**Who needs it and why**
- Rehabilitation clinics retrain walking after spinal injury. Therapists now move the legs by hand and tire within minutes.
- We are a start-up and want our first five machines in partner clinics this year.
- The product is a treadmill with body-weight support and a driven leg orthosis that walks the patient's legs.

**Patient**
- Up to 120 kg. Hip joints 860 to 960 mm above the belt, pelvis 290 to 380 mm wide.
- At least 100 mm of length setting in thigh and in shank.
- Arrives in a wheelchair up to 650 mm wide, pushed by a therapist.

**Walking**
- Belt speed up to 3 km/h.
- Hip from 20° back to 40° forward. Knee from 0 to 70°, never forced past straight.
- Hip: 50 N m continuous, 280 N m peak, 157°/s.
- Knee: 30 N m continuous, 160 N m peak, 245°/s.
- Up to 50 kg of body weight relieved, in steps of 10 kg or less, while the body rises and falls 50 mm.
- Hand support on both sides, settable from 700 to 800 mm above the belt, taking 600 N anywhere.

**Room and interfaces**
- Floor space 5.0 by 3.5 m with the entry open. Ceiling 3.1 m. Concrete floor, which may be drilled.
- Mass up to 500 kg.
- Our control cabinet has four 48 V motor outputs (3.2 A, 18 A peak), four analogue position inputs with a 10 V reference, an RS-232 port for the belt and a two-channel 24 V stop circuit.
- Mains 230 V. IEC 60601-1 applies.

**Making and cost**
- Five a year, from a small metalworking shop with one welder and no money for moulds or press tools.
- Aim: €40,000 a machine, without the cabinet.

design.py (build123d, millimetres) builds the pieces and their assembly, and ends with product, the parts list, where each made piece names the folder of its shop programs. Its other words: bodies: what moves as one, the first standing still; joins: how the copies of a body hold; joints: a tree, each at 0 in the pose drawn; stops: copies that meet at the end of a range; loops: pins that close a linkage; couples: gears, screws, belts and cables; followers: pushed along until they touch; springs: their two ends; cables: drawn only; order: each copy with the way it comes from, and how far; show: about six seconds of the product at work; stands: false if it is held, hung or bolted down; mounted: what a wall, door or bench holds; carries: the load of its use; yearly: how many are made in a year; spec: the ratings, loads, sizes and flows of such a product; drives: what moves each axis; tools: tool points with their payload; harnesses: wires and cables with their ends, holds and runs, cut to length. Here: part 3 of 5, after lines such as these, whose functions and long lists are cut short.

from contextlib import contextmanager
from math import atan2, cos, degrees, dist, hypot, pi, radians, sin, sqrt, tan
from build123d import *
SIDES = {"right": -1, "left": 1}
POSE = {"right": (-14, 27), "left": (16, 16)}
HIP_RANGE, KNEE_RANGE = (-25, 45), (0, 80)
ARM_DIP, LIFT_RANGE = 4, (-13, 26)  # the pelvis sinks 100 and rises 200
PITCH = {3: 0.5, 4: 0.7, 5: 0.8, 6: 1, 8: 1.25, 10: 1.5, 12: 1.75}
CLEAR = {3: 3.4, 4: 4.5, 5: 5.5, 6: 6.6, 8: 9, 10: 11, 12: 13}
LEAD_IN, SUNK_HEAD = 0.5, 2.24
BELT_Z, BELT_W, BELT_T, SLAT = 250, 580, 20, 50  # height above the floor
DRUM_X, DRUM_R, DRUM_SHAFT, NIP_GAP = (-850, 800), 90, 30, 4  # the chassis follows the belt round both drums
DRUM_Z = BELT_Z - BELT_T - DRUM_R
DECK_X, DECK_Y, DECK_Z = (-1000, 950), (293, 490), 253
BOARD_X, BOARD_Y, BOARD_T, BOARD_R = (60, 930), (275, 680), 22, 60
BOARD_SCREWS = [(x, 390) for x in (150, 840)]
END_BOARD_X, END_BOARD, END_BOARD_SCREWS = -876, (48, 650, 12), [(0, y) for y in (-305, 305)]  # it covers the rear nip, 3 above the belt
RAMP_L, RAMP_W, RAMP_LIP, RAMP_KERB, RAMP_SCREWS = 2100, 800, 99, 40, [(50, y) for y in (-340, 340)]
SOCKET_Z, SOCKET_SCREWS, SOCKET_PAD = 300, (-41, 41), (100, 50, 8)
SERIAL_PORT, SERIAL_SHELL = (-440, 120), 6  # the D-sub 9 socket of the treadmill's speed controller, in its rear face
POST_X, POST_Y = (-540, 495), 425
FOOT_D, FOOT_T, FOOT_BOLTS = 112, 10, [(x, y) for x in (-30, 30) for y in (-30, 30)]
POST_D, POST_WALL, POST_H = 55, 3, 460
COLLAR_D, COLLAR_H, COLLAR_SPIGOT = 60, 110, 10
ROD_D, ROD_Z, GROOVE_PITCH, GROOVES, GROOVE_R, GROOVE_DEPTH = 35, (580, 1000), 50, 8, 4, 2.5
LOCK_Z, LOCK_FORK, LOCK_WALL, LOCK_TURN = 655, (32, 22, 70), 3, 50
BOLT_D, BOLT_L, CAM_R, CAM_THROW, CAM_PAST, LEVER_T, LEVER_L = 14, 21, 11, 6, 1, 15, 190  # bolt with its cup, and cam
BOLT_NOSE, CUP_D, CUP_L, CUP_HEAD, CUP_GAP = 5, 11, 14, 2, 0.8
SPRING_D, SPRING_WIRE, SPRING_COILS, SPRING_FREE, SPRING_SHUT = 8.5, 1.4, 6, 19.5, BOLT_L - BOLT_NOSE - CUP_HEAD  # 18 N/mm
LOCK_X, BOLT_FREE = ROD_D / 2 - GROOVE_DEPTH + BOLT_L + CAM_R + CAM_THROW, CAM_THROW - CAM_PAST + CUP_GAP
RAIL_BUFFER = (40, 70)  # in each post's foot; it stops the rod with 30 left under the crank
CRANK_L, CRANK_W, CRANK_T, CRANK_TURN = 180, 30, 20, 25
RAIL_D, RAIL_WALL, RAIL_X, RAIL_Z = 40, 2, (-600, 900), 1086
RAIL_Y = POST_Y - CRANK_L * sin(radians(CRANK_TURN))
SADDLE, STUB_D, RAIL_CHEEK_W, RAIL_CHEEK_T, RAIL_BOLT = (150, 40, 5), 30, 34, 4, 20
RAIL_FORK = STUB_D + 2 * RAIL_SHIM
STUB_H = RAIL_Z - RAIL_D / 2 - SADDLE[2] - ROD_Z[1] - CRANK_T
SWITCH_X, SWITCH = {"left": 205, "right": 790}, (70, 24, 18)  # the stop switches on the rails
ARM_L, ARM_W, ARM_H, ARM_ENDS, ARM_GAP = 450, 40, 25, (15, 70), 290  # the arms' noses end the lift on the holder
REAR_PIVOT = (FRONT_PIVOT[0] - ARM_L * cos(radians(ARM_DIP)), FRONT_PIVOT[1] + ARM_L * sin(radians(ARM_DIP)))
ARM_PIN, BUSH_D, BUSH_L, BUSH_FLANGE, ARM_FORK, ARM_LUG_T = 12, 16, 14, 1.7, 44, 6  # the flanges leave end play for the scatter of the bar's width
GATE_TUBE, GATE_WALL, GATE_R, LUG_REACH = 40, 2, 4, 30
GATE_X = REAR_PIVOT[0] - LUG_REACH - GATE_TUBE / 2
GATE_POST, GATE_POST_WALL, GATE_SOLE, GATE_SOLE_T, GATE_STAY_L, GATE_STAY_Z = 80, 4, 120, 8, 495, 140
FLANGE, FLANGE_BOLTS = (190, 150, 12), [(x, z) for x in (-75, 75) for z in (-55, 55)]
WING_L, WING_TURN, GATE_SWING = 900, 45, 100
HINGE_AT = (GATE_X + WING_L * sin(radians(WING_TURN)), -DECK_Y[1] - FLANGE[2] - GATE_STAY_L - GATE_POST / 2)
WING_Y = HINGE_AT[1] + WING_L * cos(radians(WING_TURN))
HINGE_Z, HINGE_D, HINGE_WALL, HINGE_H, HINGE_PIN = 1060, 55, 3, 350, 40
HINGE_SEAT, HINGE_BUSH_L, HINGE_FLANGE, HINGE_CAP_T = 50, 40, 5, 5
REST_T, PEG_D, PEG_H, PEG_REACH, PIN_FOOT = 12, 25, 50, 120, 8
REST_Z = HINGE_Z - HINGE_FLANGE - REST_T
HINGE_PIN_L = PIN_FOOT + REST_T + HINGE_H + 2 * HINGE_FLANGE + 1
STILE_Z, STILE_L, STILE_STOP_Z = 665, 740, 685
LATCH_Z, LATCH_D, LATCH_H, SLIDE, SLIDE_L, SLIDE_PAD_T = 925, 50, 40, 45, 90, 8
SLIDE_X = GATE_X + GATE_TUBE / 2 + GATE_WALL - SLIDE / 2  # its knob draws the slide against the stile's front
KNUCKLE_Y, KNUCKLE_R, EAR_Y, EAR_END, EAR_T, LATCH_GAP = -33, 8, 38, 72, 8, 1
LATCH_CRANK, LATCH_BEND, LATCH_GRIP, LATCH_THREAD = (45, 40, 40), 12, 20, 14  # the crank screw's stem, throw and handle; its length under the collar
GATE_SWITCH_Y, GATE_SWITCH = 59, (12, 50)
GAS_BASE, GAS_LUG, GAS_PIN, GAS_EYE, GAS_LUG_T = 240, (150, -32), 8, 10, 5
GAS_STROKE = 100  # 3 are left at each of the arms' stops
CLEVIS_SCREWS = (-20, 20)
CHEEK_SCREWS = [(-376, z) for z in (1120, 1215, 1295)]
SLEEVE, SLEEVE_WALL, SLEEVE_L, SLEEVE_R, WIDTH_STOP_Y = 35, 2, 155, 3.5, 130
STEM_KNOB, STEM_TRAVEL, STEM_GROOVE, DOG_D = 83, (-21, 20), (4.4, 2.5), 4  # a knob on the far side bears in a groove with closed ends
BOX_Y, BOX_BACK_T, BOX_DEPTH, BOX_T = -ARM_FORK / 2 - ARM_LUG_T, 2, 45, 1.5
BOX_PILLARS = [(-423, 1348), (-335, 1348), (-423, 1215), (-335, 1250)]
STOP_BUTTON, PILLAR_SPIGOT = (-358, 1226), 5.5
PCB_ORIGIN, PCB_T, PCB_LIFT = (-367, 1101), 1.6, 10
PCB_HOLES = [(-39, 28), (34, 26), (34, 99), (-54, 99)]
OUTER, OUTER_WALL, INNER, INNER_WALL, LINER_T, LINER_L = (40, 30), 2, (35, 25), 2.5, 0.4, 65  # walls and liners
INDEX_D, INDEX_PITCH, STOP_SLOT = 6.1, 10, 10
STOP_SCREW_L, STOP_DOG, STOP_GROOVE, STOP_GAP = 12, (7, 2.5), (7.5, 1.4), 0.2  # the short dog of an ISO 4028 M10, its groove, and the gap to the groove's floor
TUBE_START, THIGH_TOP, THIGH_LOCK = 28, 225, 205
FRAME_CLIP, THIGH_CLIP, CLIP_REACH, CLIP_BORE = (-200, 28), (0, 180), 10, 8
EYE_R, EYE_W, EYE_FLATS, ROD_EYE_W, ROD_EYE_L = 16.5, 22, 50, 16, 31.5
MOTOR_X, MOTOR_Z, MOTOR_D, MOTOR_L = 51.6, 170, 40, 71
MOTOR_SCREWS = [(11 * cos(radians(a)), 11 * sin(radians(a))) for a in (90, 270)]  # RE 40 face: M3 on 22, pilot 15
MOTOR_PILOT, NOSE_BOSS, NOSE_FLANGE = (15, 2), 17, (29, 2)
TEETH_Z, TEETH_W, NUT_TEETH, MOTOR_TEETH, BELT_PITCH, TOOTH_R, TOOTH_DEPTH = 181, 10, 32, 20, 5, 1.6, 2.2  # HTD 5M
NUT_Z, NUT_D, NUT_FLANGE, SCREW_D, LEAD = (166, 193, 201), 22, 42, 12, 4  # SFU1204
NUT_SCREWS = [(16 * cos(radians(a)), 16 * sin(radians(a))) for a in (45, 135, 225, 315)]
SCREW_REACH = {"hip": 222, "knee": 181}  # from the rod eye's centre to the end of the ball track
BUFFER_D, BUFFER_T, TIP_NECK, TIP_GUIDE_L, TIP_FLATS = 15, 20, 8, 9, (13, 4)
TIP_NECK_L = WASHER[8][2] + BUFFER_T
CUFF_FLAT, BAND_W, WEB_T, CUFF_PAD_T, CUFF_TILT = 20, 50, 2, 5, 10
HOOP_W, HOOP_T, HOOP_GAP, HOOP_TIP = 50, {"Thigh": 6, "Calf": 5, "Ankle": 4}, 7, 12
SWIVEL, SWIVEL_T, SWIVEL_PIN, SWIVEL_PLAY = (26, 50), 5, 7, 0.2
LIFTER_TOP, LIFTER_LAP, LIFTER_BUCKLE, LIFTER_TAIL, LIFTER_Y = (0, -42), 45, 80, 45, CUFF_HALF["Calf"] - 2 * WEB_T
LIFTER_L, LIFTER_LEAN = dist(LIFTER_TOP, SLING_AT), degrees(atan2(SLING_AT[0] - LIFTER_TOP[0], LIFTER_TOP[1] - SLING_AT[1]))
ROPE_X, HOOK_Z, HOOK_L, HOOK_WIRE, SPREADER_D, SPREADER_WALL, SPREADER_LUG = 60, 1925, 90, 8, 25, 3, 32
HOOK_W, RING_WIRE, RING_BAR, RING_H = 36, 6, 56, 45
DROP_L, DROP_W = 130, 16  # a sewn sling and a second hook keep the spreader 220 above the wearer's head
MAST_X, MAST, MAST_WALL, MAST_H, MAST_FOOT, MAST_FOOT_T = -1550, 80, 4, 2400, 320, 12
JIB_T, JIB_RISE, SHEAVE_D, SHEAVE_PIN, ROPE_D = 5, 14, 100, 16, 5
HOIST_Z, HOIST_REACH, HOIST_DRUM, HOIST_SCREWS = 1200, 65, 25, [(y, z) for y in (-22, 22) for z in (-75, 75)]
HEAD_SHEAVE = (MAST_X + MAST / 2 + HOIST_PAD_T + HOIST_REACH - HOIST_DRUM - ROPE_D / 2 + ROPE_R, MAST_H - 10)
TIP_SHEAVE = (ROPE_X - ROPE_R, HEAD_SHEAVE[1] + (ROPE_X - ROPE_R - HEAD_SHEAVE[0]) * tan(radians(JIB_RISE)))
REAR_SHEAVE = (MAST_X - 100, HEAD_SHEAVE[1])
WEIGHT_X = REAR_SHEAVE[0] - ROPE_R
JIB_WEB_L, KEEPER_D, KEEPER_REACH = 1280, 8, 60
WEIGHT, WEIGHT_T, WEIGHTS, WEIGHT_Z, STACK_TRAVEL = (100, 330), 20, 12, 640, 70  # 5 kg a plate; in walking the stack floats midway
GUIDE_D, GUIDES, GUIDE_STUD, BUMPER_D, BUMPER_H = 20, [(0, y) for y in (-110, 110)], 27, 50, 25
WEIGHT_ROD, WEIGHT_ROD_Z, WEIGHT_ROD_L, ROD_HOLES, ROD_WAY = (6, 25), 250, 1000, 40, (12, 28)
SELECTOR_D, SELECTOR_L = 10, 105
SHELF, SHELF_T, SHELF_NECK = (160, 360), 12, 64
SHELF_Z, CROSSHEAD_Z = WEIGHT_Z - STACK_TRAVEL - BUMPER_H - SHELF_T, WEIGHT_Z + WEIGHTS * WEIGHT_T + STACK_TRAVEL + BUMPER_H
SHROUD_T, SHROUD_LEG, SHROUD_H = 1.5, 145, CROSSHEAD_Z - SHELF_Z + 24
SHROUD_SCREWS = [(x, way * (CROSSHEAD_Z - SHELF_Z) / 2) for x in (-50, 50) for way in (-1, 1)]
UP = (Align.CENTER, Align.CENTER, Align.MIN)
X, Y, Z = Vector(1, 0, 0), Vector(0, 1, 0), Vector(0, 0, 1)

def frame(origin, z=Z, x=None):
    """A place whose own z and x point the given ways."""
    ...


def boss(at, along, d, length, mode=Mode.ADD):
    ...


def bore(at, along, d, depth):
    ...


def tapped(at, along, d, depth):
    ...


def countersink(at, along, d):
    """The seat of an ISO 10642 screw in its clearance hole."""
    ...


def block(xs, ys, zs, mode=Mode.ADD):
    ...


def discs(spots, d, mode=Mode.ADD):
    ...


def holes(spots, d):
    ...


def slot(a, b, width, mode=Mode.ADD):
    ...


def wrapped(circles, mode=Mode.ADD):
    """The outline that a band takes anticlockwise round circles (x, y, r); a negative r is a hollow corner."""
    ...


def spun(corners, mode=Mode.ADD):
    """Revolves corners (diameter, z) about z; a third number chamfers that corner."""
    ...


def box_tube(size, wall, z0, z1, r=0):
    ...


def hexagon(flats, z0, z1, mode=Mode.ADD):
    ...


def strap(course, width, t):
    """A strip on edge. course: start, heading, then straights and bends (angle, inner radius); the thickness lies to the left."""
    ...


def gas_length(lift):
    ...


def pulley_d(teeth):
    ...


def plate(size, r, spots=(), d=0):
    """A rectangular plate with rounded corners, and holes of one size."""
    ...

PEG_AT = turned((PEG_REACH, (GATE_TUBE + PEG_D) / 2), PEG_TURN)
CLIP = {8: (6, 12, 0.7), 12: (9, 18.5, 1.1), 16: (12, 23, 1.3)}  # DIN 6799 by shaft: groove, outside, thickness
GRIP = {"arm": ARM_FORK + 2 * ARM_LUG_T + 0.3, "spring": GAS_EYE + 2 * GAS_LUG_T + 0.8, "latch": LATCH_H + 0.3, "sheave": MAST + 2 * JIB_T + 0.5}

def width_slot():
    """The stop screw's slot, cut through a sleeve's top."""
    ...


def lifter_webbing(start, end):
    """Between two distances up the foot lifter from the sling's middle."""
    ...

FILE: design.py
def make_jib_plate():
    with BuildPart() as p:
        with BuildSketch():
            wrapped([(*REAR_SHEAVE, 68), (MAST_X + 20, HEAD_SHEAVE[1] - 70, 60), (*TIP_SHEAVE, 68), (HEAD_SHEAVE[0] - 40, HEAD_SHEAVE[1] + 270, -200)])
            holes([REAR_SHEAVE, HEAD_SHEAVE, TIP_SHEAVE], SHEAVE_PIN + 0.3)
        extrude(amount=JIB_T)
    return p.part


def make_jib_web():
    with BuildPart() as p:
        Box(JIB_WEB_L, MAST, JIB_T, align=(Align.MIN, Align.CENTER, Align.MIN))
    return p.part


def make_rope_keeper():
    """Keeps a slack rope in its sheave."""
    with BuildPart() as p:
        Cylinder(KEEPER_D / 2, MAST, align=UP)
    return p.part


def make_sheave():
    rim, hub = SHEAVE_D + 10, MAST / 2 - 0.5
    with BuildPart() as p:
        spun([(SHEAVE_PIN + 0.25, -hub), (35, -hub, 1), (35, -10), (rim, -10, 1), (rim, 10, 1), (35, 10), (35, hub, 1), (SHEAVE_PIN + 0.25, hub)])
        with BuildSketch(Plane.XZ):
            slot((SHEAVE_D / 2 + 3, 0), (rim, 0), 6)
        revolve(axis=Axis.Z, mode=Mode.SUBTRACT)
    return p.part


def make_weight_rod():
    """Hangs through the stack from its top hole. It is lighter than the empty harness, which draws it up as the winch pays out."""
    with BuildPart() as p:
        with BuildSketch():
            RectangleRounded(WEIGHT_ROD[1], WEIGHT_ROD_L, 10, align=(Align.CENTER, Align.MIN))
            holes([(0, WEIGHT_T * (k + 2)) for k in range(ROD_HOLES)] + [(0, WEIGHT_ROD_L - 18)], SELECTOR_D + 0.5)
        extrude(amount=WEIGHT_ROD[0])
    return p.part


def make_weight_plate():
    with BuildPart() as p:
        with BuildSketch():
            RectangleRounded(*WEIGHT, 10)
            holes(GUIDES, GUIDE_D + 1)
            holes([(0, 0)], ROD_WAY[1])
        extrude(amount=WEIGHT_T)
        bore((-WEIGHT[0] / 2, 0, WEIGHT_T / 2), X, SELECTOR_D + 0.2, WEIGHT[0])
    return p.part


def stack_bracket(hole):
    """Its neck is welded to the mast."""
    with BuildPart() as p:
        with BuildSketch():
            RectangleRounded(*SHELF, 6)
            Rectangle(MAST_X - MAST / 2 - WEIGHT_X, SHELF_NECK, align=(Align.MIN, Align.CENTER))
            RectangleRounded(*ROD_WAY, 3, mode=Mode.SUBTRACT)
            holes(GUIDES, hole)
        extrude(amount=SHELF_T)
        for x, z in SHROUD_SCREWS:
            way = Y if z > 0 else -Y
            tapped(Vector(x, 0, SHELF_T / 2) - way * SHELF[1] / 2, way, 5, 12)
    return p.part


def make_stack_shelf():
    return stack_bracket(CLEAR[12])


def make_stack_crosshead():
    """If the patient's legs give way, the stack rises against it, and the rope then holds him."""
    return stack_bracket(GUIDE_D + 0.3)


def make_stack_guide():
    length = CROSSHEAD_Z - SHELF_Z + 8
    with BuildPart() as p:
        spun([(0, -GUIDE_STUD), (12, -GUIDE_STUD, 1.2), (12, -4), (9.4, -4), (9.4, 0), (GUIDE_D, 0, LEAD_IN), (GUIDE_D, length, 1), (0, length)])
    return p.part


def shroud_course():
    corner = (90, SHROUD_T)
    return [(SHELF[0] / 2 + SHROUD_T, SHELF[1] / 2 - SHROUD_LEG), 90, SHROUD_LEG - SHROUD_T, corner, SHELF[0] - 2 * SHROUD_T, corner, SHROUD_LEG - SHROUD_T]


def make_stack_shroud():
    """Two of these close the stack in, but for a slot in which the selector pin travels."""
    with BuildPart() as p:
        strap(shroud_course(), SHROUD_H, SHROUD_T)
        for x, z in SHROUD_SCREWS:
            bore((x, SHELF[1] / 2, z), Y, CLEAR[5], SHROUD_T)
    return p.part


# ---- Bought parts
def shank(d, length, start=0):
    spun([(0, -start), (d, -start), (d, -length, min(0.12 * d, 0.6)), (0, -length)])


def make_cap_screw(d, length):
    head, key = {3: (5.5, 2.5), 4: (7, 3), 5: (8.5, 4), 6: (10, 5), 8: (13, 6), 10: (16, 8)}[d]
    with BuildPart() as p:
        spun([(0, 0), (head, 0), (head, d, d / 10), (0, d)])
        shank(d, length)
        hexagon(key, 0.45 * d, d, Mode.SUBTRACT)
    return p.part


def make_button_screw(d, length):
    head, key = {3: (5.7, 2), 4: (7.6, 2.5), 5: (9.5, 3), 6: (10.5, 4), 8: (14, 5)}[d]
    with BuildPart() as p:
        spun([(0, 0), (head, 0), (head, 0.08 * d), (0.9 * head, 0.22 * d), (1.25 * key, 0.55 * d), (0, 0.55 * d)])
        shank(d, length)
        hexagon(key, 0.2 * d, d, Mode.SUBTRACT)
    return p.part


def make_countersunk_screw(d, length):
    cone = (SUNK_HEAD - 1) * d / 2
    with BuildPart() as p:
        spun([(0, 0), (SUNK_HEAD * d, 0), (d, -cone), (0, -cone)])
        shank(d, length, cone)
        hexagon({4: 2.5, 5: 3, 6: 4}[d], -0.44 * d, 0, Mode.SUBTRACT)
    return p.part


def make_set_screw(d, length):
    with BuildPart() as p:
        shank(d, length)
        hexagon(d / 2, -0.45 * d, 0, Mode.SUBTRACT)
    return p.part


def make_stop_screw():
    d, (dog, long) = STOP_SLOT, STOP_DOG
    with BuildPart() as p:
        shank(d, STOP_SCREW_L - long)
        boss((0, 0, long - STOP_SCREW_L), -Z, dog, long)
        hexagon(d / 2, -0.4 * d, 0, Mode.SUBTRACT)
    return p.part


def make_swivel_screw(limb):
    """Measured from its shoulder, which seats on the swivel plate."""
    head = HOOP_T[limb] + 2 * SWIVEL_PLAY
    with BuildPart() as p:
        spun([(0, 0), (SWIVEL_PIN, 0), (SWIVEL_PIN, head), (11, head), (11, head + 2.7, 0.6), (0, head + 2.7)])
        shank(5, SWIVEL_T)
        block((-6, 6), (-0.6, 0.6), (head + 1.4, head + 3), Mode.SUBTRACT)
    return p.part


def make_hook_tape(course):
    with BuildPart() as p:
        strap(course, BAND_W, WEB_T)
    return p.part


def make_lifter_elastic():
    """As stretched on the leg, by a quarter between tab and buckle."""
    return lifter_webbing(LIFTER_BUCKLE - LIFTER_TAIL, LIFTER_L)


def make_nut(d, flats, height, collar=0):
    with BuildPart() as p:
        hexagon(flats, 0, height)
        spun([(0, 0), (1.2 * flats, 0, 0.1 * flats + 0.05), (1.2 * flats, height, 0.1 * flats + 0.05), (0, height)], Mode.INTERSECT)
        if collar:
            boss((0, 0, height), Z, 0.9 * flats, collar)
        Hole(d / 2)
    return p.part


def make_washer(inner, outer, t):
    with BuildPart() as p:
        Cylinder(outer / 2, t, align=UP)
        Hole(inner / 2)
    return p.part


def make_dowel(d, length):
    with BuildPart() as p:
        spun([(0, 0), (d, 0, d / 10), (d, length, d / 10), (0, length)])
    return p.part


def make_clip(shaft):
    groove, outer, t = CLIP[shaft]
    with BuildPart() as p:
        Cylinder(outer / 2, t, align=UP)
        Hole(groove / 2)
        block((0, outer), (-0.42 * groove, 0.42 * groove), (0, t), Mode.SUBTRACT)
    return p.part


def make_ring(size, outer):
    d, outside, width = size
    parting = d + 0.32 * (outside - d)
    with BuildPart() as p:
        if outer:
            land = outside - 0.32 * (outside - d)
            spun([(parting + 0.1, 0.3), (land, 0.3), (land, 0), (outside, 0), (outside, width), (land, width), (land, width - 0.3), (parting + 0.1, width - 0.3)])
        else:
            spun([(d, 0), (parting, 0), (parting, width), (d, width)])
    return p.part


def deck_threads():
    """The chassis' tapped holes: size, mouth and direction."""
    feet = [(10, (x + u, s * POST_Y + v, DECK_Z), -Z) for x in POST_X for s in (-1, 1) for u, v in FOOT_BOLTS]
    boards = [(6, (x, s * y, DECK_Z), -Z) for x, y in BOARD_SCREWS for s in (-1, 1)] + [(6, (END_BOARD_X + x, y, DECK_Z), -Z) for x, y in END_BOARD_SCREWS]
    ramp = [(6, (DECK_X[0] + x, y, DECK_Z), -Z) for x, y in RAMP_SCREWS]
    return feet + boards + ramp + [(10, (HINGE_AT[0] + u, -DECK_Y[1], GATE_STAY_Z + v), Y) for u, v in FLANGE_BOLTS]


def make_treadmill_chassis():
    with BuildPart() as p:
        with BuildSketch(Plane.XY.offset(20)):
            with Locations((sum(DECK_X) / 2, 0)):
                RectangleRounded(DECK_X[1] - DECK_X[0], 2 * DECK_Y[1], 30)
        extrude(amount=DECK_Z - 20)
        fillet(p.edges().group_by(Axis.Z)[-1], 6)
        with BuildSketch(Plane.XZ):
            slot(*[(x, DRUM_Z) for x in DRUM_X], 2 * (DRUM_R + BELT_T + NIP_GAP))
        extrude(amount=DECK_Y[0], both=True, mode=Mode.SUBTRACT)
        block((DRUM_X[0] - 25, DRUM_X[1] + 25), (-DECK_Y[0], DECK_Y[0]), (0, DECK_Z), Mode.SUBTRACT)
        for x in DRUM_X:
            bore((x, -DECK_Y[0] - 40, DRUM_Z), Y, DRUM_SHAFT + 0.1, 2 * DECK_Y[0] + 80)
            for y in (-POST_Y, POST_Y):
                boss((x, y, 0), Z, 70, 20)
        for d, at, along in deck_threads():
            bore(at, along, d, 20)
        for size, height in (((31, 12.5, 1), 1), ((16, 8, 2.5), SERIAL_SHELL)):
            with BuildSketch(Plane((DECK_X[0], *SERIAL_PORT), x_dir=Y, z_dir=-X)):
                RectangleRounded(*size)
            extrude(amount=height)
    return p.part


def make_treadmill_drum():
    with BuildPart() as p:
        Cylinder(DRUM_SHAFT / 2, 2 * DECK_Y[0] + 79.8)
        with Locations((0, 0, 40 - BELT_W / 2), (0, 0, BELT_W / 2 - 40)):
            Cylinder(DRUM_R, 50)
    return p.part


def make_slat_belt():
    outside, (rear, front) = DRUM_R + BELT_T, DRUM_X
    with BuildPart() as p:
        with BuildSketch(Plane.XZ):
            slot((rear, DRUM_Z), (front, DRUM_Z), 2 * outside)
            slot((rear, DRUM_Z), (front, DRUM_Z), 2 * DRUM_R, Mode.SUBTRACT)
            gaps = [Pos(x, DRUM_Z + s * outside) for x in range(rear, front + 1, SLAT) for s in (-1, 1)]
            gaps += [Pos(x, DRUM_Z) * Rot(0, 0, s * a) * Pos(0, outside) for x, s in ((rear, 1), (front, -1)) for a in range(30, 180, 30)]
            with Locations(*gaps):
                Rectangle(3, 16, mode=Mode.SUBTRACT)
        extrude(amount=BELT_W / 2, both=True)
    return p.part


def make_ramp():
    """Its lip lies on the chassis, level with the end board."""
    top, floor = END_BOARD[2], -DECK_Z
    run = RAMP_L / (DECK_Z + top)
    with BuildPart() as p:
        with BuildSketch(Plane.XZ):
            Polygon((RAMP_LIP, 0), (RAMP_LIP, top), (0, top), (-RAMP_L, floor + 3), (-RAMP_L, floor), (40 * run - RAMP_L, floor), (-2, top - 40), (-2, 0), align=None)
        extrude(amount=RAMP_W / 2, both=True)
        for s in (-1, 1):
            with BuildSketch(Plane.XZ.offset(s * RAMP_W / 2)):
                Polygon((-2, top), (-RAMP_KERB * run, top), (-RAMP_L, floor + RAMP_KERB), (-RAMP_L, floor), (-2, 0), align=None)
            extrude(amount=-s * 10)
        for x, y in RAMP_SCREWS:
            bore((x, y, 0), Z, CLEAR[6], top)
            countersink((x, y, top), -Z, 6)
    return p.part


def make_rail_buffer():
    d, height = RAIL_BUFFER
    with BuildPart() as p:
        spun([(0, 0), (d, 0), (d, height, 2), (0, height)])
    return p.part


def make_hand_switch():
    """Its clip takes the handrail, which lies along x."""
    length, width, height = SWITCH
    under = -RAIL_D / 2 - height
    with BuildPart() as p:
        block((-length / 2, length / 2), (-width / 2, width / 2), (under, -RAIL_D / 2 - 0.5))
        fillet(p.edges(), 4)
        boss((-10, 0, 0), X, RAIL_D + 4, 20)
        bore((-10, 0, 0), X, RAIL_D, 20)
        block((-10, 10), (-RAIL_D, RAIL_D), (5, RAIL_D), Mode.SUBTRACT)
        boss((-18, 0, under), -Z, 15, 5)
    return p.part


def make_base_socket():
    with BuildPart() as p:
        with BuildSketch():
            RectangleRounded(94, 44, 5)
            holes([(u, 0) for u in SOCKET_SCREWS], CLEAR[5])
        extrude(amount=5)
        with BuildSketch():
            RectangleRounded(68, 44, 5)
        extrude(amount=52)
        block((-27, 27), (-16, 16), (42, 52), Mode.SUBTRACT)
        boss((0, 22, 24), Y, 24, 18)
    return p.part


def make_tube_plug(d, wall):
    inside = d - 2 * wall
    with BuildPart() as p:
        spun([(0, 5), (d, 5, 2), (d, 0), (inside, 0), (inside, -14, 1), (inside - 6, -14), (inside - 6, 0), (0, 0)])
    return p.part


def make_stile_plug():
    with BuildPart() as p:
        with BuildSketch():
            RectangleRounded(GATE_TUBE, GATE_TUBE, GATE_R)
        extrude(amount=4)
        box_tube([GATE_TUBE - 2 * GATE_WALL] * 2, 2, -12, 0, GATE_R - GATE_WALL)
    return p.part


GAS_SHUT = round((sum(gas_length(a) for a in LIFT_RANGE) - GAS_STROKE) / 2)


def gas_eye():
    boss((0, -GAS_EYE / 2, 0), Y, 18, GAS_EYE)
    boss((0, 0, 0), Z, 9.9, 24)
    bore((0, -GAS_EYE, 0), Y, GAS_PIN + 0.1, 2 * GAS_EYE)


def make_gas_tube():
    with BuildPart() as p:
        gas_eye()
        spun([(0, 22), (22, 22, 2), (22, GAS_SHUT - 35, 2), (0, GAS_SHUT - 35)])
        bore((0, 0, 30), Z, 18.1, GAS_STROKE + 10)
        bore((0, 0, 30), Z, 10, GAS_SHUT)
    return p.part


def make_gas_rod():
    with BuildPart() as p:
        gas_eye()
        boss((0, 0, 20), Z, 9.9, GAS_SHUT - 50)
        boss((0, 0, GAS_SHUT - 40), Z, 18, 10)
    return p.part


PLUNGERS = {"Index": (10, 10, 6, 5), "Holder": (12, 29, 8, 8)}  # thread, its length, pin, stroke


def make_plunger_body(kind):
    thread, length, pin, stroke = PLUNGERS[kind]
    with BuildPart() as p:
        hexagon(thread + 4, 0, stroke + 5)
        shank(thread, length)
        Hole(pin / 2 + 0.02)
        bore((0, 0, 1.5), Z, pin + 3, stroke + 2)
    return p.part


def make_plunger_pin(kind):
    thread, length, pin, stroke = PLUNGERS[kind]
    seat, knob = stroke + 5, 2 * thread + 1
    with BuildPart() as p:
        spun([(0, -length - stroke), (pin, -length - stroke, LEAD_IN), (pin, 1.5), (pin + 2.8, 1.5), (pin + 2.8, 3.5), (pin, 3.5), (pin, seat), (knob - 8, seat), (knob - 8, seat + 4), (knob, seat + 7), (knob, seat + 12, 2), (0, seat + 12)])
    return p.part


def make_clamp_lever(length):
    with BuildPart() as p:
        spun([(0, 0), (10, 0), (10, 5), (14, 6), (14, 19, 2), (0, 19)])
        shank(6, length)
        with BuildSketch(Plane.XZ):
            wrapped([(2, 12, 5), (44, 17, 3.5)])
        extrude(amount=4.5, both=True)
    return p.part


def make_star_knob(length):
    with BuildPart() as p:
        with BuildSketch(Plane.XY.offset(12)):
            Circle(17)
            with PolarLocations(19, 6):
                Circle(5, mode=Mode.SUBTRACT)
        extrude(amount=13)
        boss((0, 0, 0), Z, 16, 12)
        shank(8, length)
    return p.part


def make_stem_knob():
    with BuildPart() as p:
        with BuildSketch(Plane.XY.offset(8)):
            Circle(12.5)
            with PolarLocations(14, 6):
                Circle(3.5, mode=Mode.SUBTRACT)
        extrude(amount=9)
        boss((0, 0, 0), Z, 12, 8)
        shank(6, 13)
        boss((0, 0, 0), -Z, DOG_D, 16)
    return p.part


def make_handwheel():
    with BuildPart() as p:
        spun([(10, 0), (22, 0), (22, 12), (48, 13, 2), (48, 24, 3), (36, 24), (32, 19), (10, 19)])
        bore((0, 0, 7), X, 5, 11)
    return p.part


def make_leg_liner():
    with BuildPart() as p:
        box_tube([size - 2 * OUTER_WALL for size in OUTER], LINER_T, -LINER_L, 0)
        bore((0, -OUTER[1], THIGH_LOCK - THIGH_TOP), Y, STOP_SLOT + 1, 2 * OUTER[1])
    return p.part


def make_sleeve_liner():
    with BuildPart() as p:
        box_tube([SLEEVE - 2 * SLEEVE_WALL] * 2, LINER_T, -SLEEVE_L, 0, SLEEVE_R - SLEEVE_WALL)
        width_slot()
    return p.part


def make_sensor_case():
    with BuildPart() as p:
        spun([(6.1, -4), (10, -4), (10, 0), (22, 0), (22, 13, 1), (0, 13), (0, 6), (12, 6), (12, 3), (6.1, 3)])
        block((9, 14), (-6, 6), (4, 11))
    return p.part


def make_sensor_shaft():
    with BuildPart() as p:
        spun([(0, -13), (6, -13, LEAD_IN), (6, 3.05), (11.8, 3.05), (11.8, 5.95), (0, 5.95)])
        block((-4, -2.5), (-3, 3), (-13, -5), Mode.SUBTRACT)
    return p.part


def make_motor():
    with BuildPart() as p:
        spun([(0, -MOTOR_L), (MOTOR_D, -MOTOR_L, 1.5), (MOTOR_D, 0, 0.5), (MOTOR_PILOT[0], 0), MOTOR_PILOT, (6.1, MOTOR_PILOT[1]), (6.1, -8), (30, -8), (30, -60), (0, -60)])
        for x, y in MOTOR_SCREWS:
            bore((x, y, 0), -Z, 3, 6.5)
    return p.part


def make_motor_rotor():
    with BuildPart() as p:
        spun([(0, -59.95), (29, -59.95), (29, -8.05), (5.99, -8.05), (5.99, 20, LEAD_IN), (0, 20)])
        block((2.5, 4), (-3, 3), (8, 20), Mode.SUBTRACT)
    return p.part


def make_toothed_belt():
    """The belt's back; its teeth are left out"""
    with BuildPart() as p:
        with BuildSketch(Plane.XY.offset(TEETH_Z + 0.5)):
            for back, mode in ((1.6, Mode.ADD), (0, Mode.SUBTRACT)):
                wrapped([(0, 0, pulley_d(NUT_TEETH) / 2 + back), (MOTOR_X, 0, pulley_d(MOTOR_TEETH) / 2 + back)], mode)
        extrude(amount=TEETH_W - 1)
    return p.part

def make_ball_nut():
    rear, flange, front = NUT_Z
    with BuildPart() as p:
        spun([(SCREW_D + 0.1, rear), (NUT_D, rear, LEAD_IN), (NUT_D, flange), (NUT_FLANGE, flange), (NUT_FLANGE, front, LEAD_IN), (SCREW_D + 0.1, front)])
        for way in (-1, 1):
            block((-NUT_FLANGE, NUT_FLANGE), (way * 15, way * NUT_FLANGE), (flange, front), Mode.SUBTRACT)
        for x, y in NUT_SCREWS:
            bore((x, y, flange), Z, CLEAR[4], front - flange)
    return p.part


def make_ball_screw(joint):
    """Measured from the rod eye's centre. Its supplier turns both ends; the ball track is left plain."""
    track = -SCREW_REACH[joint]
    neck, tip = track - TIP_NECK_L, track - TIP_NECK_L - TIP_GUIDE_L
    with BuildPart() as p:
        spun([(0, tip), (6, tip, 0.6), (6, neck), (TIP_NECK, neck), (TIP_NECK, track), (SCREW_D, track, 0.3), (SCREW_D, -ROD_EYE_L), (8, -ROD_EYE_L), (8, 12 - ROD_EYE_L, 0.6), (0, 12 - ROD_EYE_L)])
    return p.part


def make_band_loop():
    with BuildPart() as p:
        with BuildSketch(Plane.XZ):
            RectangleRounded(WEB_T + 5.2, BAND_W + 5, 3)
            Rectangle(WEB_T + 0.2, BAND_W, mode=Mode.SUBTRACT)
        extrude(amount=2, both=True)
    return p.part


def make_buckle():
    with BuildPart() as p:
        with BuildSketch():
            RectangleRounded(52, 36, 5)
            with GridLocations(34, 0, 2, 1):
                Rectangle(4, 28, mode=Mode.SUBTRACT)
        extrude(amount=7)
    return p.part


HOOK_MOUTH = (0, (HOOK_L - HOOK_W) / 2 - 0.1)


def make_snap_hook():
    with BuildPart() as p:
        with BuildSketch(Plane.YZ, mode=Mode.PRIVATE) as loop:
            SlotOverall(HOOK_L, HOOK_W, rotation=90)
        with BuildSketch(Plane((0, HOOK_W / 2, 0))):
            Circle(HOOK_WIRE / 2)
        sweep(path=loop.sketch.wire())
        block((-HOOK_WIRE, HOOK_WIRE), (0, 30), HOOK_MOUTH, Mode.SUBTRACT)
    return p.part


def make_hook_gate():
    with BuildPart() as p:
        boss((0, HOOK_W / 2, HOOK_MOUTH[0]), Z, 1.5, HOOK_MOUTH[1] - HOOK_MOUTH[0])
    return p.part


def make_riser_ring():
    """A welded delta ring, measured from its apex."""
    with BuildPart() as p:
        with BuildSketch(Plane.XZ, mode=Mode.PRIVATE) as loop:
            wrapped([(0, -12, 12), (-RING_BAR / 2, 8 - RING_H, 8), (RING_BAR / 2, 8 - RING_H, 8)])
        with BuildSketch(Plane((0, 0, -RING_H), z_dir=X)):
            Circle(RING_WIRE / 2)
        sweep(path=loop.sketch.wire())
    return p.part


def make_drop_sling():
    """Sewn together between its two eyes, whose edges lie in the bows of two hooks. It hangs with a quarter twist."""
    bow, eye = (HOOK_W - HOOK_WIRE) / 2, 20
    sag = bow - sqrt(bow**2 - (DROP_W / 2) ** 2)
    with BuildPart() as p:
        with BuildSketch(*[Plane.XY.offset(eye + (DROP_L - 2 * eye) * k / 6).rotated((0, 0, 15 * k)) for k in range(7)]):
            Rectangle(DROP_W, 2 * WEB_T)
        loft()
        for end in (Plane.YZ, Plane((0, 0, DROP_L), x_dir=X, z_dir=Y)):
            with BuildSketch(end):
                Rectangle(2 * WEB_T, eye, align=(Align.CENTER, Align.MIN))
                for width, mode in ((HOOK_WIRE + 2 * WEB_T, Mode.ADD), (HOOK_WIRE, Mode.SUBTRACT)):
                    slot((0, -sag), (0, 1), width, mode)
            extrude(amount=DROP_W / 2, both=True)
    return p.part


def make_slide_buckle(width, plies):
    """It grips two plies of webbing that run along y; their turn round its middle bar is left out"""
    with BuildPart() as p:
        add(plate((width + 9, 26, plies + 4), 4))
        block((-width / 2, width / 2), (-13, 13), (2, 2 + plies), Mode.SUBTRACT)
        for way in (-1, 1):
            block((-width / 2, width / 2), (2 * way, 9 * way), (0, plies + 4), Mode.SUBTRACT)
    return p.part


def make_hoist_case():
    with BuildPart() as p:
        block((-HOIST_REACH, 55), (-50, 50), (-60, 60))
        fillet(p.edges().filter_by(Axis.Y).group_by(Axis.X)[-1], 20)
        block((-HOIST_REACH, 6 - HOIST_REACH), (-35, 35), (-90, 90))
        block((-48, 48), (-30, 30), (-48, 60), Mode.SUBTRACT)
        bore((0, 50, 0), -Y, 16.1, 95)
        for y, z in HOIST_SCREWS:
            bore((-HOIST_REACH, y, z), X, CLEAR[8], 6)
    return p.part


def make_hoist_drum():
    with BuildPart() as p:
        boss((0, 70, 0), -Y, 16, 112)
        boss((0, -29.9, 0), Y, 2 * HOIST_DRUM, 59.8)
        for y in (-29.9, 26.9):
            boss((0, y, 0), Y, 90, 3)
        with BuildSketch(Plane.XZ.offset(-70)):
            slot((0, 0), (-170, 0), 24)
        extrude(amount=8)
        boss((-170, 70, 0), Y, 28, 90)
    return p.part


def make_selector_pin():
    with BuildPart() as p:
        spun([(0, -SELECTOR_L), (SELECTOR_D, -SELECTOR_L, 2), (SELECTOR_D, 0), (18, 0), (18, 40), (30, 46), (30, 62, 4), (0, 62)])
    return p.part


def make_gate_switch():
    """Its sensing face is z = 0."""
    d, length = GATE_SWITCH
    with BuildPart() as p:
        spun([(0, 0), (d, 0, LEAD_IN), (d, length - 8, LEAD_IN), (8, length - 8), (8, length, 1), (0, length)])
    return p.part


def make_cable_clip():
    with BuildPart() as p:
        with BuildSketch(Plane.XZ):
            discs([(CLIP_REACH, CLIP_BORE / 2 + 1.3)], CLIP_BORE + 2.4)
            with Locations((-5, 0)):
                Rectangle(CLIP_REACH + 5, 1.6, align=(Align.MIN, Align.MIN))
            holes([(CLIP_REACH, CLIP_BORE / 2 + 1.3)], CLIP_BORE)
        extrude(amount=5, both=True)
        bore((0, 0, 0), Z, CLEAR[4], 2)
    return p.part


def make_standoff(d, outer, length):
    with BuildPart() as p:
        Cylinder(outer / 2, length, align=UP)
        Hole(d / 2)
    return p.part


def make_cover_pillar():
    with BuildPart() as p:
        spun([(0, 0), (PILLAR_SPIGOT + 0.07, 0), (PILLAR_SPIGOT + 0.07, BOX_BACK_T), (8, BOX_BACK_T), (8, BOX_BACK_T + BOX_DEPTH), (0, BOX_BACK_T + BOX_DEPTH)])
        bore((0, 0, BOX_BACK_T + BOX_DEPTH), -Z, 4, 10)
    return p.part


def make_stop_button():
    with BuildPart() as p:
        spun([(0, -24), (15, -24), (15, -10), (16, -10), (16, 0), (21, 0), (21, 4), (14, 4), (14, 9), (30, 9, 1), (30, 20), (0, 20)])
        fillet(p.edges().sort_by(Axis.Z)[-1], 6)
    return p.part


# ---- Where each copy goes, on which body, and in which order
places, bodies, order = {}, {"base": []}, []
joins, joints, stops, loops, couples, followers, springs, drives, tools = [], [], [], [], [], [], [], [], []
benches = [order]


def point(place, at=(0, 0, 0)):
    return [round(v, 3) for v in (place * Pos(*at)).position]


def heading(place, way=Z):
    return [round(v, 6) for v in (place * Pos(way)).position - place.position]


def copy_of(piece, body, place):
    places.setdefault(piece, []).append(place)
    name = f"{piece}-{len(places[piece])}"
    bodies.setdefault(body, []).append(name)
    return name


def put(piece, body, *spots, way=Z, travel=45, join=None):
    """One step of the order. way: where the copies come from, in their own coordinates; join: (kind, copy, ...)."""
    names = [copy_of(piece, body, spot) for spot in spots]
    benches[-1].append({"put": names, **({"from": heading(spots[0], way), "travel": travel} if benches[-1] else {})})
    if join:
        joins.extend([name, other, join[0]] for name in names for other in join[1:])
    return names[0] if len(names) == 1 else names


def put_unit(*parts, way=Z, travel=45):
    """The parts (piece, body, place) of one bought unit go in together."""
    names = [copy_of(*part) for part in parts]
    benches[-1].append({"put": names, **({"from": heading(parts[0][2], way), "travel": travel} if benches[-1] else {})})
    return names


def wrap(piece, body, spot, how="wound", join=None):
    name = put(piece, body, spot, join=join)
    benches[-1][-1] = {"put": [name], "in_place": how}
    return name


@contextmanager
def bench(name, way=Z, travel=100, **path):
    """What is put inside is built aside, and then fitted as one."""
    benches.append([])
    yield
    steps = benches.pop()
    first = not benches[-1]
    benches[-1] += [{"group": name, "steps": steps}, {"put": ["@" + name], **({} if first else path or {"from": list(way), "travel": travel})}]


def joint(name, kind, on, moves, place, axis=Z, **more):
    joints.append({"name": name, "type": kind, "on": on, "moves": moves, "at": point(place), "axis": heading(place, axis), **more})


def stop(name, ends, *between):
    stops.extend({"joint": name, "at": end, "between": list(between)} for end in ends)


def flank(y, t, at=(0, 0)):
    """A plate of thickness t, drawn in (forward, up), with its middle at y."""
    return frame((at[0], y + t / 2, at[1]), -Y)


def outward(s, y, at=(0, 0), x=X):
    """A place y out on side s, whose z points further out."""
    return frame((at[0], s * y, at[1]), Y * s, x)


def bearing(kind, outer_body, inner_body, place, housing, way=Z):
    rings = put_unit((f"{kind} outer ring", outer_body, place), (f"{kind} inner ring", inner_body, place), way=way)
    if housing:
        joins.append([rings[0], housing, "press"])


def clipped_pin(kind, shaft, body, place):
    put(f"{kind.title()} pin", body, place, travel=GRIP[kind] + 10)
    put(f"Clip {CLIP[shaft][0]}", body, place * Pos(0, 0, -GRIP[kind] - CLIP[shaft][2] - 0.05), way=-X, travel=20)


def plunger(kind, name, on, place):
    body, pin = put_unit((f"{kind} plunger", on, place), (f"{kind} plunger pin", name, place), travel=25 if kind == "Index" else 120)
    stroke = PLUNGERS[kind][3]
    joint(name, "slide", on, name, place, range=[0, stroke], holds_by=[pin, body])
    stop(name, (0, stroke), pin, body)
    return pin


def fit_treadmill():
    rear, front = (frame((x, 0, DRUM_Z), Y) for x in DRUM_X)
    chassis, belt, driven, idle = put_unit(("Treadmill chassis", "base", Pos()), ("Slat belt", "base", Pos()), ("Treadmill drum", "rear drum", rear), ("Treadmill drum", "front drum", front))
    joint("treadmill", "hinge", "base", "rear drum", rear)
    joint("front drum", "hinge", "base", "front drum", front)
    couples.append({"follows": "front drum", "drive": "treadmill", "between": [idle, driven], "belt": belt})
    board = Pos(END_BOARD_X, 0, DECK_Z)
    put("End board", "base", board)
    put("Countersunk screw", "base", *[board * Pos(x, y, END_BOARD[2]) for x, y in END_BOARD_SCREWS])
    ramp = Pos(DECK_X[0], 0, DECK_Z)
    put("Ramp", "base", ramp)
    put("Countersunk screw", "base", *[ramp * Pos(x, y, END_BOARD[2]) for x, y in RAMP_SCREWS])
    drives.append({"joint": "treadmill", "by": [chassis, driven], "rated": 60, "peak": 120, "speed": 720})  # 4 km/h


def fit_post(side, end, place):
    """A post; gives the function that closes its lock once the rod is in."""
    lock, square = place * Pos(0, 0, LOCK_Z - DECK_Z), Pos(place.position)
    with bench(f"{side} {end} post"):
        foot = put("Post foot", "base", square)
        tube = put("Post tube", "base", place * Pos(0, 0, FOOT_T), join=("weld", foot))
        collar = put("Post collar", "base", place * Pos(0, 0, POST_H - COLLAR_H), join=("weld", tube))
        fork = put("Lock fork", "base", lock * Pos(COLLAR_D / 2, 0, 0) * Rot(0, 0, -90), way=Y, join=("weld", collar))
        put("Rail buffer", "base", square, way=-Z, travel=80, join=("press", foot))
    for u, v in FOOT_BOLTS:
        put("Screw M10x25", "base", square * Pos(u, v, FOOT_T))

    def close(rod):
        slider, follower, handle = (f"{side} {end} lock {part}" for part in ("bolt", "cup", "lever"))
        nose = lock * frame((ROD_D / 2 - GROOVE_DEPTH, 0, 0), X)
        bolt = put("Lock bolt", slider, nose, travel=60)
        spring = put("Lock spring", slider, nose * Pos(0, 0, BOLT_NOSE), travel=60)
        cup = put("Lock cup", follower, nose * Pos(0, 0, BOLT_L), travel=60)
        lever = put("Lock lever", handle, lock * flank(0, LEVER_T, (LOCK_X, 0)), way=X)
        put("Dowel 6x22", "base", lock * flank(0, LOCK_FORK[1], (LOCK_X, 0)), join=("press", fork))
        joint(handle, "hinge", "base", handle, lock * Pos(LOCK_X, 0, 0), -Y, range=[0, 90], holds_by="hand")
        joint(slider, "slide", "base", slider, lock, X, range=[0, BOLT_FREE], after={handle: 90})
        joint(follower, "slide", "base", follower, lock, X, range=[-CUP_GAP, BOLT_FREE - CUP_GAP])
        followers.append({"joint": follower, "between": [cup, lever], "toward": 1})
        springs.append({"copy": spring, "from": [slider, point(nose, (0, 0, BOLT_NOSE))], "to": [follower, point(nose, (0, 0, BOLT_NOSE + SPRING_SHUT))]})
        stop(handle, [0], lever, tube)
        stop(handle, [90], lever, fork)
        stop(slider, [0], bolt, rod)
        stop(slider, [BOLT_FREE], bolt, cup)

    return close


LATCH_DRAW = 95  # nine turns free the crank screw; it is then drawn out of the flap's way, which its joint counts as more turns
LATCH_OPEN, LATCH_SWING = {"latch screw": 360 * LATCH_DRAW / PITCH[8], "latch": 120}, 248
GATE_OPEN = LATCH_OPEN | {"gate": GATE_SWING}
RAIL_FREE = {side: {f"{side} {end} lock {part}": v for end in ("rear", "front") for part, v in (("lever", 90), ("bolt", GROOVE_DEPTH))} for side in SIDES}
LEGS_FOLDED = {f"{side} {name}": end - POSE[side][k] for side in SIDES for k, (name, end) in enumerate((("hip", HIP_RANGE[0]), ("knee", KNEE_RANGE[1])))}
RAIL_DOWN = DECK_Z + RAIL_BUFFER[1] - ROD_Z[0]


def fit_railing(side):
    """The rods carry their handrail and nothing else. The left rail is set while the gate is open."""
    s = SIDES[side]
    rail = f"{side} rail"
    locks = [fit_post(side, end, Pos(x, s * POST_Y, DECK_Z) * Rot(0, 0, turn)) for end, x, turn in zip(("rear", "front"), POST_X, (180 - s * LOCK_TURN, s * LOCK_TURN))]
    board = Pos(0, 0, DECK_Z) if s > 0 else Pos(sum(BOARD_X), 0, DECK_Z) * Rot(0, 0, 180)
    benches[-1].append({"put": [copy_of("Side board", "base", board)], "path": [[0, 0, 60], [20, 0, 0], [0, 0, 450]]})
    put("Countersunk screw", "base", *[board * Pos(x, y, BOARD_T) for x, y in BOARD_SCREWS])
    cranks = [Pos(x, s * POST_Y, ROD_Z[1]) * Rot(0, 0, -s * CRANK_TURN) for x in POST_X]
    for end, crank, close in zip(("rear", "front"), cranks, locks):
        with bench(f"{side} {end} rod", travel=150):
            rod = put("Post rod", rail, crank * Pos(0, 0, ROD_Z[0] - ROD_Z[1]))
            arm = put("Rail crank", rail, crank, join=("weld", rod))
            put("Rail stub", rail, Pos(*point(crank, (CRANK_L, 0, CRANK_T))), join=("weld", arm))
        close(rod)
    k = len(places["Post rod"])
    joint(f"{rail} height", "slide", "base", rail, cranks[0], range=[RAIL_DOWN, GROOVE_PITCH], after=RAIL_FREE[side] | (GATE_OPEN if s > 0 else {}), comes_out=True, holds_by=[f"Lock bolt-{k}", rod])
    stop(f"{rail} height", [RAIL_DOWN], rod, f"Rail buffer-{k}")
    return rail, cranks


def fit_handrail(side, rail, cranks):
    """Gives what the cord of its stop switch needs."""
    s = SIDES[side]
    bolts = [Pos(*point(crank, (CRANK_L, 0, CRANK_T + STUB_H - RAIL_BOLT))) for crank in cranks]
    with bench(f"{side} handrail"):
        tube = put("Handrail", rail, frame((RAIL_X[0], s * RAIL_Y, RAIL_Z), X))
        for bolt in bolts:
            saddle = put("Rail saddle", rail, bolt * Pos(0, 0, RAIL_BOLT), way=-Z, join=("weld", tube))
            put("Rail cheek", rail, *[bolt * flank(way * (RAIL_FORK + RAIL_CHEEK_T) / 2, RAIL_CHEEK_T) for way in (-1, 1)], way=-Y, join=("weld", saddle))
    put("Rail shim", rail, *[bolt * outward(way, STUB_D / 2) for bolt in bolts for way in (-1, 1)], way=X)
    put("Button screw M8x50", rail, *[bolt * outward(-s, RAIL_FORK / 2 + RAIL_CHEEK_T) for bolt in bolts], travel=55)
    put("Locknut M8", rail, *[bolt * outward(s, RAIL_FORK / 2 + RAIL_CHEEK_T) for bolt in bolts])
    for x, way in zip(RAIL_X, (-X, X)):
        put("Rail plug", rail, frame((x, s * RAIL_Y, RAIL_Z), way), join=("press", tube))
    clip = frame((SWITCH_X[side], s * RAIL_Y, RAIL_Z), Z * s)  # the patient's lies under his fingers, the therapist's on top
    return put("Hand switch", rail, clip, way=-Z, join=("snap", tube)), clip, tube


HINGE, LATCH = Pos(*HINGE_AT, HINGE_Z), frame((POST_X[0], POST_Y, LATCH_Z), -Z)
GATE_SENSE = LATCH * frame((-LATCH_GAP / 2, GATE_SWITCH_Y, 0), -X)
PIVOT_Z = (REAR_PIVOT[1], REAR_PIVOT[1] - ARM_GAP)
WINGS = [Pos(GATE_X, WING_Y, z) * Rot(0, 0, WING_TURN) * frame((0, 0, 0), -Y) for z in PIVOT_Z]
SPRING_FOOT = (REAR_PIVOT[0], REAR_PIVOT[1] - GAS_BASE)
SOCKET = frame((HINGE_AT[0] - GATE_POST / 2 - SOCKET_PAD[2], HINGE_AT[1], SOCKET_Z), -X, -Y)


def fit_gate_post():
    rest, flange = Pos(*HINGE_AT, REST_Z), outward(-1, DECK_Y[1], (HINGE_AT[0], GATE_STAY_Z))
    with bench("gate post", -Y):
        cap = put("Hinge rest", "base", rest)
        put("Hinge pin", "base", rest * Pos(0, 0, -PIN_FOOT), join=("weld", cap))
        put("Gate peg", "base", rest * Pos(*PEG_AT, -PIN_FOOT), join=("weld", cap))
        post = put("Gate post", "base", Pos(*HINGE_AT, GATE_SOLE_T), way=-Z, join=("weld", cap))
        put("Gate sole", "base", Pos(*HINGE_AT), way=-Z, join=("weld", post))
        stay = put("Gate stay", "base", flange * Pos(0, 0, FLANGE[2]), way=-Z, join=("weld", post))
        put("Stay flange", "base", flange, way=-Z, join=("weld", stay))
        put("Socket pad", "base", SOCKET * Pos(0, 0, -SOCKET_PAD[2]), join=("weld", post))
    put("Screw M10x30", "base", *[flange * Pos(u, v, FLANGE[2]) for u, v in FLANGE_BOLTS])
    put("Base socket", "base", SOCKET)
    put("Button screw M5x12", "base", *[SOCKET * Pos(u, 0, 5) for u in SOCKET_SCREWS])


def fit_gate():
    with bench("gate frame", Z, HINGE_PIN_L):  # TIG welded in a jig
        upright = put("Gate upright", "gate", Pos(GATE_X, 0, PIVOT_Z[1] + GATE_TUBE / 2))
        beams = [put("Gate beam", "gate", frame((GATE_X, POST_Y - GATE_TUBE / 2, z), -Y), way=way, join=("weld", upright)) for z, way in zip(PIVOT_Z, (Y, -Y))]
        put("Gate upright", "gate", Pos(GATE_X, WING_Y + GATE_TUBE, PIVOT_Z[1] + GATE_TUBE / 2), way=-X, join=("weld", *beams))
        stile = put("Gate stile", "gate", Pos(GATE_X, POST_Y, STILE_Z), way=Y, join=("weld", *beams))
        wings = [put("Gate wing", "gate", wing, join=("weld", beam)) for wing, beam in zip(WINGS, beams)]
        heel = put("Gate upright", "gate", WINGS[1] * frame((0, GATE_TUBE / 2, WING_L - (HINGE_D + GATE_TUBE) / 2), Y), way=X, join=("weld", *wings))
        sleeve = put("Hinge sleeve", "gate", HINGE, way=Vector(heading(WINGS[0])), join=("weld", heel))
        for s in (-1, 1):
            for beam, z in zip(beams, PIVOT_Z):
                put("Arm lug", "gate", flank(s * (ARM_FORK + ARM_LUG_T) / 2, ARM_LUG_T, (REAR_PIVOT[0], z)), way=X, join=("weld", beam))
            put("Spring lug", "gate", flank(s * (GAS_EYE + 0.5 + GAS_LUG_T) / 2, GAS_LUG_T, SPRING_FOOT), way=X, join=("weld", upright))
        for z, way in ((0, -Z), (HINGE_H, Z)):
            put("Hinge bush", "gate", HINGE * frame((0, 0, z), way), join=("press", sleeve))
        for z, way in ((STILE_Z, -Z), (STILE_Z + STILE_L, Z)):
            put("Stile plug", "gate", frame((GATE_X, POST_Y, z), way), join=("press", stile))
    top = Pos(*HINGE_AT, REST_Z - PIN_FOOT + HINGE_PIN_L)
    put("Hinge cap", "base", top)
    put("Screw M10x25", "base", top * Pos(0, 0, HINGE_CAP_T))
    joint("gate", "hinge", "base", "gate", HINGE, range=[0, GATE_SWING], after=LATCH_OPEN)
    stop("gate", [GATE_SWING], wings[1], "Gate peg-1")


def fit_latch():
    """A hinged split sleeve, which a crank screw clamps on the left rear rod. A switch in the shell lets legs and belt run only while the flap is shut."""
    place = Pos(SLIDE_X, POST_Y, LATCH_Z)
    with bench("latch arm", -Z, 320):
        slide = put("Latch slide", "latch arm", place)
        put("Slide pad", "latch arm", place * frame((-SLIDE / 2, 0, 0), -X), join=("weld", slide))
        reach = put("Gate outrigger", "latch arm", place * frame((SLIDE / 2, 0, 0), X, Z), join=("weld", slide))
        shell = put("Latch shell", "latch arm", LATCH, way=X, join=("weld", reach))
    knob = put("Post knob", "latch arm", frame((GATE_X - GATE_TUBE / 2 - 25, POST_Y, LATCH_Z), -X))
    foot = Pos(GATE_X, POST_Y, STILE_STOP_Z)
    limit = put("Screw M6x50", "gate", foot * outward(-1, GATE_TUBE / 2), travel=60)
    put("Locknut M6", "gate", foot * outward(1, GATE_TUBE / 2))
    put("Latch flap", "latch", LATCH, way=X)
    clipped_pin("latch", GAS_PIN, "latch arm", LATCH * frame((0, KNUCKLE_Y, -LATCH_H / 2), -Z, Y))
    seat = LATCH * frame((EAR_T + LATCH_GAP / 2, EAR_Y, 0), X, Z)
    with bench("latch crank", heading(seat), LATCH_GRIP + 10):
        crank = put("Latch screw", "latch screw", seat)
        put("Latch collar", "latch screw", seat, way=-Z, join=("weld", crank))  # on its outer face only, away from the thread
    put("Gate switch", "latch arm", GATE_SENSE)
    put("Gate switch nut", "latch arm", GATE_SENSE * Pos(0, 0, EAR_T))
    low, high = STILE_STOP_Z + 5 + SLIDE_L / 2 - LATCH_Z, PIVOT_Z[1] - GATE_TUBE / 2 - SLIDE_L / 2 - LATCH_Z
    joint("latch height", "slide", "gate", "latch arm", place, range=[low, high], holds_by=[knob, "Gate stile-1"], after=GATE_OPEN)
    joint("latch screw", "screw", "latch arm", "latch screw", seat, pitch=PITCH[8], range=[0, LATCH_OPEN["latch screw"]], comes_out=True)
    joint("latch", "hinge", "latch arm", "latch", LATCH * Pos(0, KNUCKLE_Y, 0), -Z, range=[0, LATCH_SWING], after={"latch screw": LATCH_OPEN["latch screw"]})
    stop("latch height", [low], slide, limit)
    stop("latch height", [high], slide, "Gate beam-2")
    stop("gate", [0], shell, "Post rod-1")


def fit_parallelogram():
    arms = [Pos(REAR_PIVOT[0], 0, z) * Rot(0, ARM_DIP, 0) for z in PIVOT_Z]
    for piece, arm in zip(("Upper arm", "Lower arm"), arms):
        body = piece.lower()
        with bench(body, X):
            bar = put(piece, body, arm)
            for s in (-1, 1):
                put("Arm bush", body, *[arm * outward(s, ARM_W / 2, (x, 0)) for x in (0, ARM_L)], join=("press", bar))
            if piece == "Upper arm":
                put("Spring clevis", body, arm * Pos(GAS_LUG[0], 0, GAS_LUG[1]), way=-Z)
                put("Button screw M6x16", body, *[arm * frame((GAS_LUG[0] + x, 0, -ARM_H / 2 - 6), -Z) for x in CLEVIS_SCREWS])
        clipped_pin("arm", ARM_PIN, "gate", arm * outward(-1, ARM_FORK / 2 + ARM_LUG_T, x=-X))
    foot, eye = Vector(SPRING_FOOT[0], 0, SPRING_FOOT[1]), Vector(point(arms[0], (GAS_LUG[0], 0, GAS_LUG[1])))
    along = (eye - foot).normalized()
    low, high = frame(foot, along, Y.cross(along)), frame(eye, -along, along.cross(Y))
    tube, rod = put_unit(("Gas spring tube", "gas tube", low), ("Gas spring rod", "gas rod", high), way=X, travel=40)
    for body, spot in (("gate", foot), ("upper arm", eye)):
        clipped_pin("spring", GAS_PIN, body, outward(-1, GAS_EYE / 2 + 0.25 + GAS_LUG_T, (spot.X, spot.Z), -X))
    with bench("front upright", X):
        put("Holder", "pelvis", Pos())
        for s in (-1, 1):
            put("Upright cheek", "pelvis", flank(s * (ARM_FORK + ARM_LUG_T) / 2, ARM_LUG_T), way=Z * -s)
        with bench("box back", -Y):
            back = put("Box back", "pelvis", BOX)
            put("Board standoff", "pelvis", *[PCB * Pos(u, v, -PCB_LIFT) for u, v in PCB_HOLES], join=("press", back))
            put("Cover pillar", "pelvis", *[BOX * Pos(*spot) for spot in BOX_PILLARS], join=("press", back))
        put("Button screw M6x20", "pelvis", *[BOX * Pos(*spot, BOX_BACK_T) for spot in CHEEK_SCREWS])
        put("Button screw M6x20", "pelvis", *[outward(1, -BOX_Y, spot) for spot in CHEEK_SCREWS])
    for arm in arms:
        clipped_pin("arm", ARM_PIN, "pelvis", arm * outward(-1, ARM_FORK / 2 + ARM_LUG_T, (ARM_L, 0)))
    joint("lift", "hinge", "gate", "upper arm", arms[0], -Y, range=list(LIFT_RANGE), holds_by=[rod, tube], after=LEGS_FOLDED | STACK_PARKED | {"hoist": -210})  # the gas between rod and tube holds it
    joint("lower arm", "hinge", "gate", "lower arm", arms[1], -Y)
    joint("upright", "hinge", "upper arm", "pelvis", arms[0] * Pos(ARM_L, 0, 0), Y)
    joint("gas swivel", "hinge", "gate", "gas tube", low, Y)
    joint("gas stroke", "slide", "gas tube", "gas rod", low)
    loops.append({"between": ["lower arm", "pelvis"], "at": point(arms[1], (ARM_L, 0, 0)), "axis": [0, 1, 0]})
    loops.append({"between": ["gas rod", "upper arm"], "at": list(eye), "axis": [0, 1, 0]})
    stop("lift", LIFT_RANGE[:1], "Upper arm-1", "Holder-1")
    stop("lift", LIFT_RANGE[1:], "Lower arm-1", "Holder-1")


INDEX_OUT = PLUNGERS["Index"][3]
BOX = frame((0, BOX_Y, 0), -Y)
PCB = BOX * Pos(*PCB_ORIGIN, PCB_LIFT)
COVER = BOX * Pos(0, 0, BOX_BACK_T + BOX_DEPTH)
